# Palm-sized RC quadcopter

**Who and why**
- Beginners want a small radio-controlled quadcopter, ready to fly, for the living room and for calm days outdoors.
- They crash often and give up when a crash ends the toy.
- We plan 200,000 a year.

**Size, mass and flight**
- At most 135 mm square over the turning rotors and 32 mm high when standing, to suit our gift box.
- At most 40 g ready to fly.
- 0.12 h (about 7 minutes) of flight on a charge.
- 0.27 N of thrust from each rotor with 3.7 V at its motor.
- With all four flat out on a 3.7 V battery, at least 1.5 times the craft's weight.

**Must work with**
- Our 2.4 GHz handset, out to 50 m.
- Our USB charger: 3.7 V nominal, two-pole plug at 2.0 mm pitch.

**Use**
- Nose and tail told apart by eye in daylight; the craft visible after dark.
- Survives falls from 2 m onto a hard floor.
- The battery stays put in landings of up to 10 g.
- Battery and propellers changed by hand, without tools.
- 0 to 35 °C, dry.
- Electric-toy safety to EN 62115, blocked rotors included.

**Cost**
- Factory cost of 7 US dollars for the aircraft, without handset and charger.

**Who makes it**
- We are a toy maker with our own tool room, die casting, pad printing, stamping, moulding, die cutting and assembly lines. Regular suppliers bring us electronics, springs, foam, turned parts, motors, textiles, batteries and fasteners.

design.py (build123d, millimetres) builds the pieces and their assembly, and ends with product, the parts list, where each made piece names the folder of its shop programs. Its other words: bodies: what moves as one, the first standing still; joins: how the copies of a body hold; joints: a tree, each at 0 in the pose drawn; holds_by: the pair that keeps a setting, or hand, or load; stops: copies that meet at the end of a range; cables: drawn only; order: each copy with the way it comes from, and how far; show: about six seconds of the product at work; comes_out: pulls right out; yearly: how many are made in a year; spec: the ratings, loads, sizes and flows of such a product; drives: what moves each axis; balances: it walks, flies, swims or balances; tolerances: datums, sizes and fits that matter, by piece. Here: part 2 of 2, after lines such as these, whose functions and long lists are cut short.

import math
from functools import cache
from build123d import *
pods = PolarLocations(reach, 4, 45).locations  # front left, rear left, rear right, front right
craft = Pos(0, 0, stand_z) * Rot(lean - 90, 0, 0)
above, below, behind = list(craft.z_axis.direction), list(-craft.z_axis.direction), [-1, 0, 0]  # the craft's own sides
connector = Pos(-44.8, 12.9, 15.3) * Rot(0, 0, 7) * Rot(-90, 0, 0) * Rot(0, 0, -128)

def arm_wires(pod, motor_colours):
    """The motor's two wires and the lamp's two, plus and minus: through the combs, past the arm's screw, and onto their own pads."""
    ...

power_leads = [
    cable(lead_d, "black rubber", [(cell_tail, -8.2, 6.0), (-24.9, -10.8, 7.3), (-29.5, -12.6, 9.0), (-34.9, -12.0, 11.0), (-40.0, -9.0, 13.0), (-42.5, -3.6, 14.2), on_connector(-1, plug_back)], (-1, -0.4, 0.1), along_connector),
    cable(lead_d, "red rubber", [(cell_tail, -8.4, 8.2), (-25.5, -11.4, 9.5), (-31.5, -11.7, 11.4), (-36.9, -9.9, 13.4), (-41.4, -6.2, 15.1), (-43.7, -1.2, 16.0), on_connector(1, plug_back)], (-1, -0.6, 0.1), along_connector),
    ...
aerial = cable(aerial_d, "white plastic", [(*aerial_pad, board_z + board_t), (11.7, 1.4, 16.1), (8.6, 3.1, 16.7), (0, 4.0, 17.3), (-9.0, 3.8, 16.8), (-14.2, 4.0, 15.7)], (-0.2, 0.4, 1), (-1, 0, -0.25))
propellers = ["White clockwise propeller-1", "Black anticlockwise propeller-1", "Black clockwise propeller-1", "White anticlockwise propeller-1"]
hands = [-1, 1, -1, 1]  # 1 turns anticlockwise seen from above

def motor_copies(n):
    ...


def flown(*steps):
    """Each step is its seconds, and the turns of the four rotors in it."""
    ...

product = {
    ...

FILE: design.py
    # VBAT: the cell, 3.7 V, by its protection circuit, its lead, the plug, the socket and the board's lead to J1: 2 A hovering, 6.9 A in bursts of full throttle, held to that by their 0.15 ohm. Pulling the plug is the stop.
    # +3V0: regulator U4 from VBAT, 40 mA, for the controller U1, the gyro and accelerometer U2 and the 2.4 GHz radio U3, whose aerial is soldered to AE1.
    # Motors M1 to M4 (front left, rear left, rear right, front right): VBAT, 1.7 A each with all four flat out on a full cell, switched at 96 kHz by Q1 to Q4 (5 A, 20 A in a pulse) with the diodes D1 to D4 (2 A), by two wires in each arm.
    #     The clockwise ones have red and blue wires, the anticlockwise ones white and black; red and white go to plus. They have no brakes and no encoders.
    # Lamps D5 to D8: VBAT, 10 mA each (18 mA on a full cell) through R5 to R8, switched by Q5, by two more wires in each arm; red is the anode.
    "cables": [*power_leads, aerial, *(wire for pod, hand in zip(pods, hands) for wire in arm_wires(pod, ("white", "black") if hand > 0 else ("red", "blue")))],
    "order": [
        {"put": ["Upper shell-1"]},
        {"put": ["Control board-1"], "from": below, "travel": 12},  # with its aerial, and its power leads laid in the comb and the notch
        {"put": ["Board screw-1", "Board screw-2"], "from": below, "travel": 12},
        {"put": ["Cell pad-1"], "from": below, "travel": 10},
        {"put": [f"Lamp-{n}" for n in range(1, 5)], "from": below, "travel": 10},
        *({"put": motor_copies(n), "from": below, "travel": 22} for n in range(1, 5)),
        {"put": ["Lower shell-1"], "from": below, "travel": 16},  # once the wires are pressed into their combs and soldered onto the board's open side
        {"put": [f"Body screw-{n}" for n in range(1, 4)], "from": below, "travel": 14},
        {"put": [f"Arm screw-{n}" for n in range(1, 9)], "from": below, "travel": 16},
        {"put": propellers, "from": above, "travel": 8},
        {"put": ["Sticker-1"], "from": below, "travel": 5},
        {"put": ["Socket-1"], "from": behind, "travel": 10},
        {"put": ["Cell-1"], "from": behind, "travel": 45},
        {"put": ["Plug-1"], "from": list(-(craft * connector).z_axis.direction), "travel": 8},
    ],
    "show": [
        {"light": True, "seconds": 0.4},
        *flown((0.8, (1, 1, 1, 1)),  # armed
               (1.4, (5, 5, 5, 5)),  # climb
               (1.1, (3, 5, 5, 3)),  # forward
               (1.1, (5, 5, 3, 3)),  # to the right
               (1.1, (5, 3, 5, 3)),  # yaw
               (0.7, (1, 1, 1, 1))),  # land
    ],
    # each propeller lifts 0.08 N hovering and 0.27 N flat out
    "spec": {"grams": 32, "volts": 3.7, "run_hours": 0.12, "loads": [{"on": prop, "newtons": 0.27, "way": above} for prop in propellers]},
}
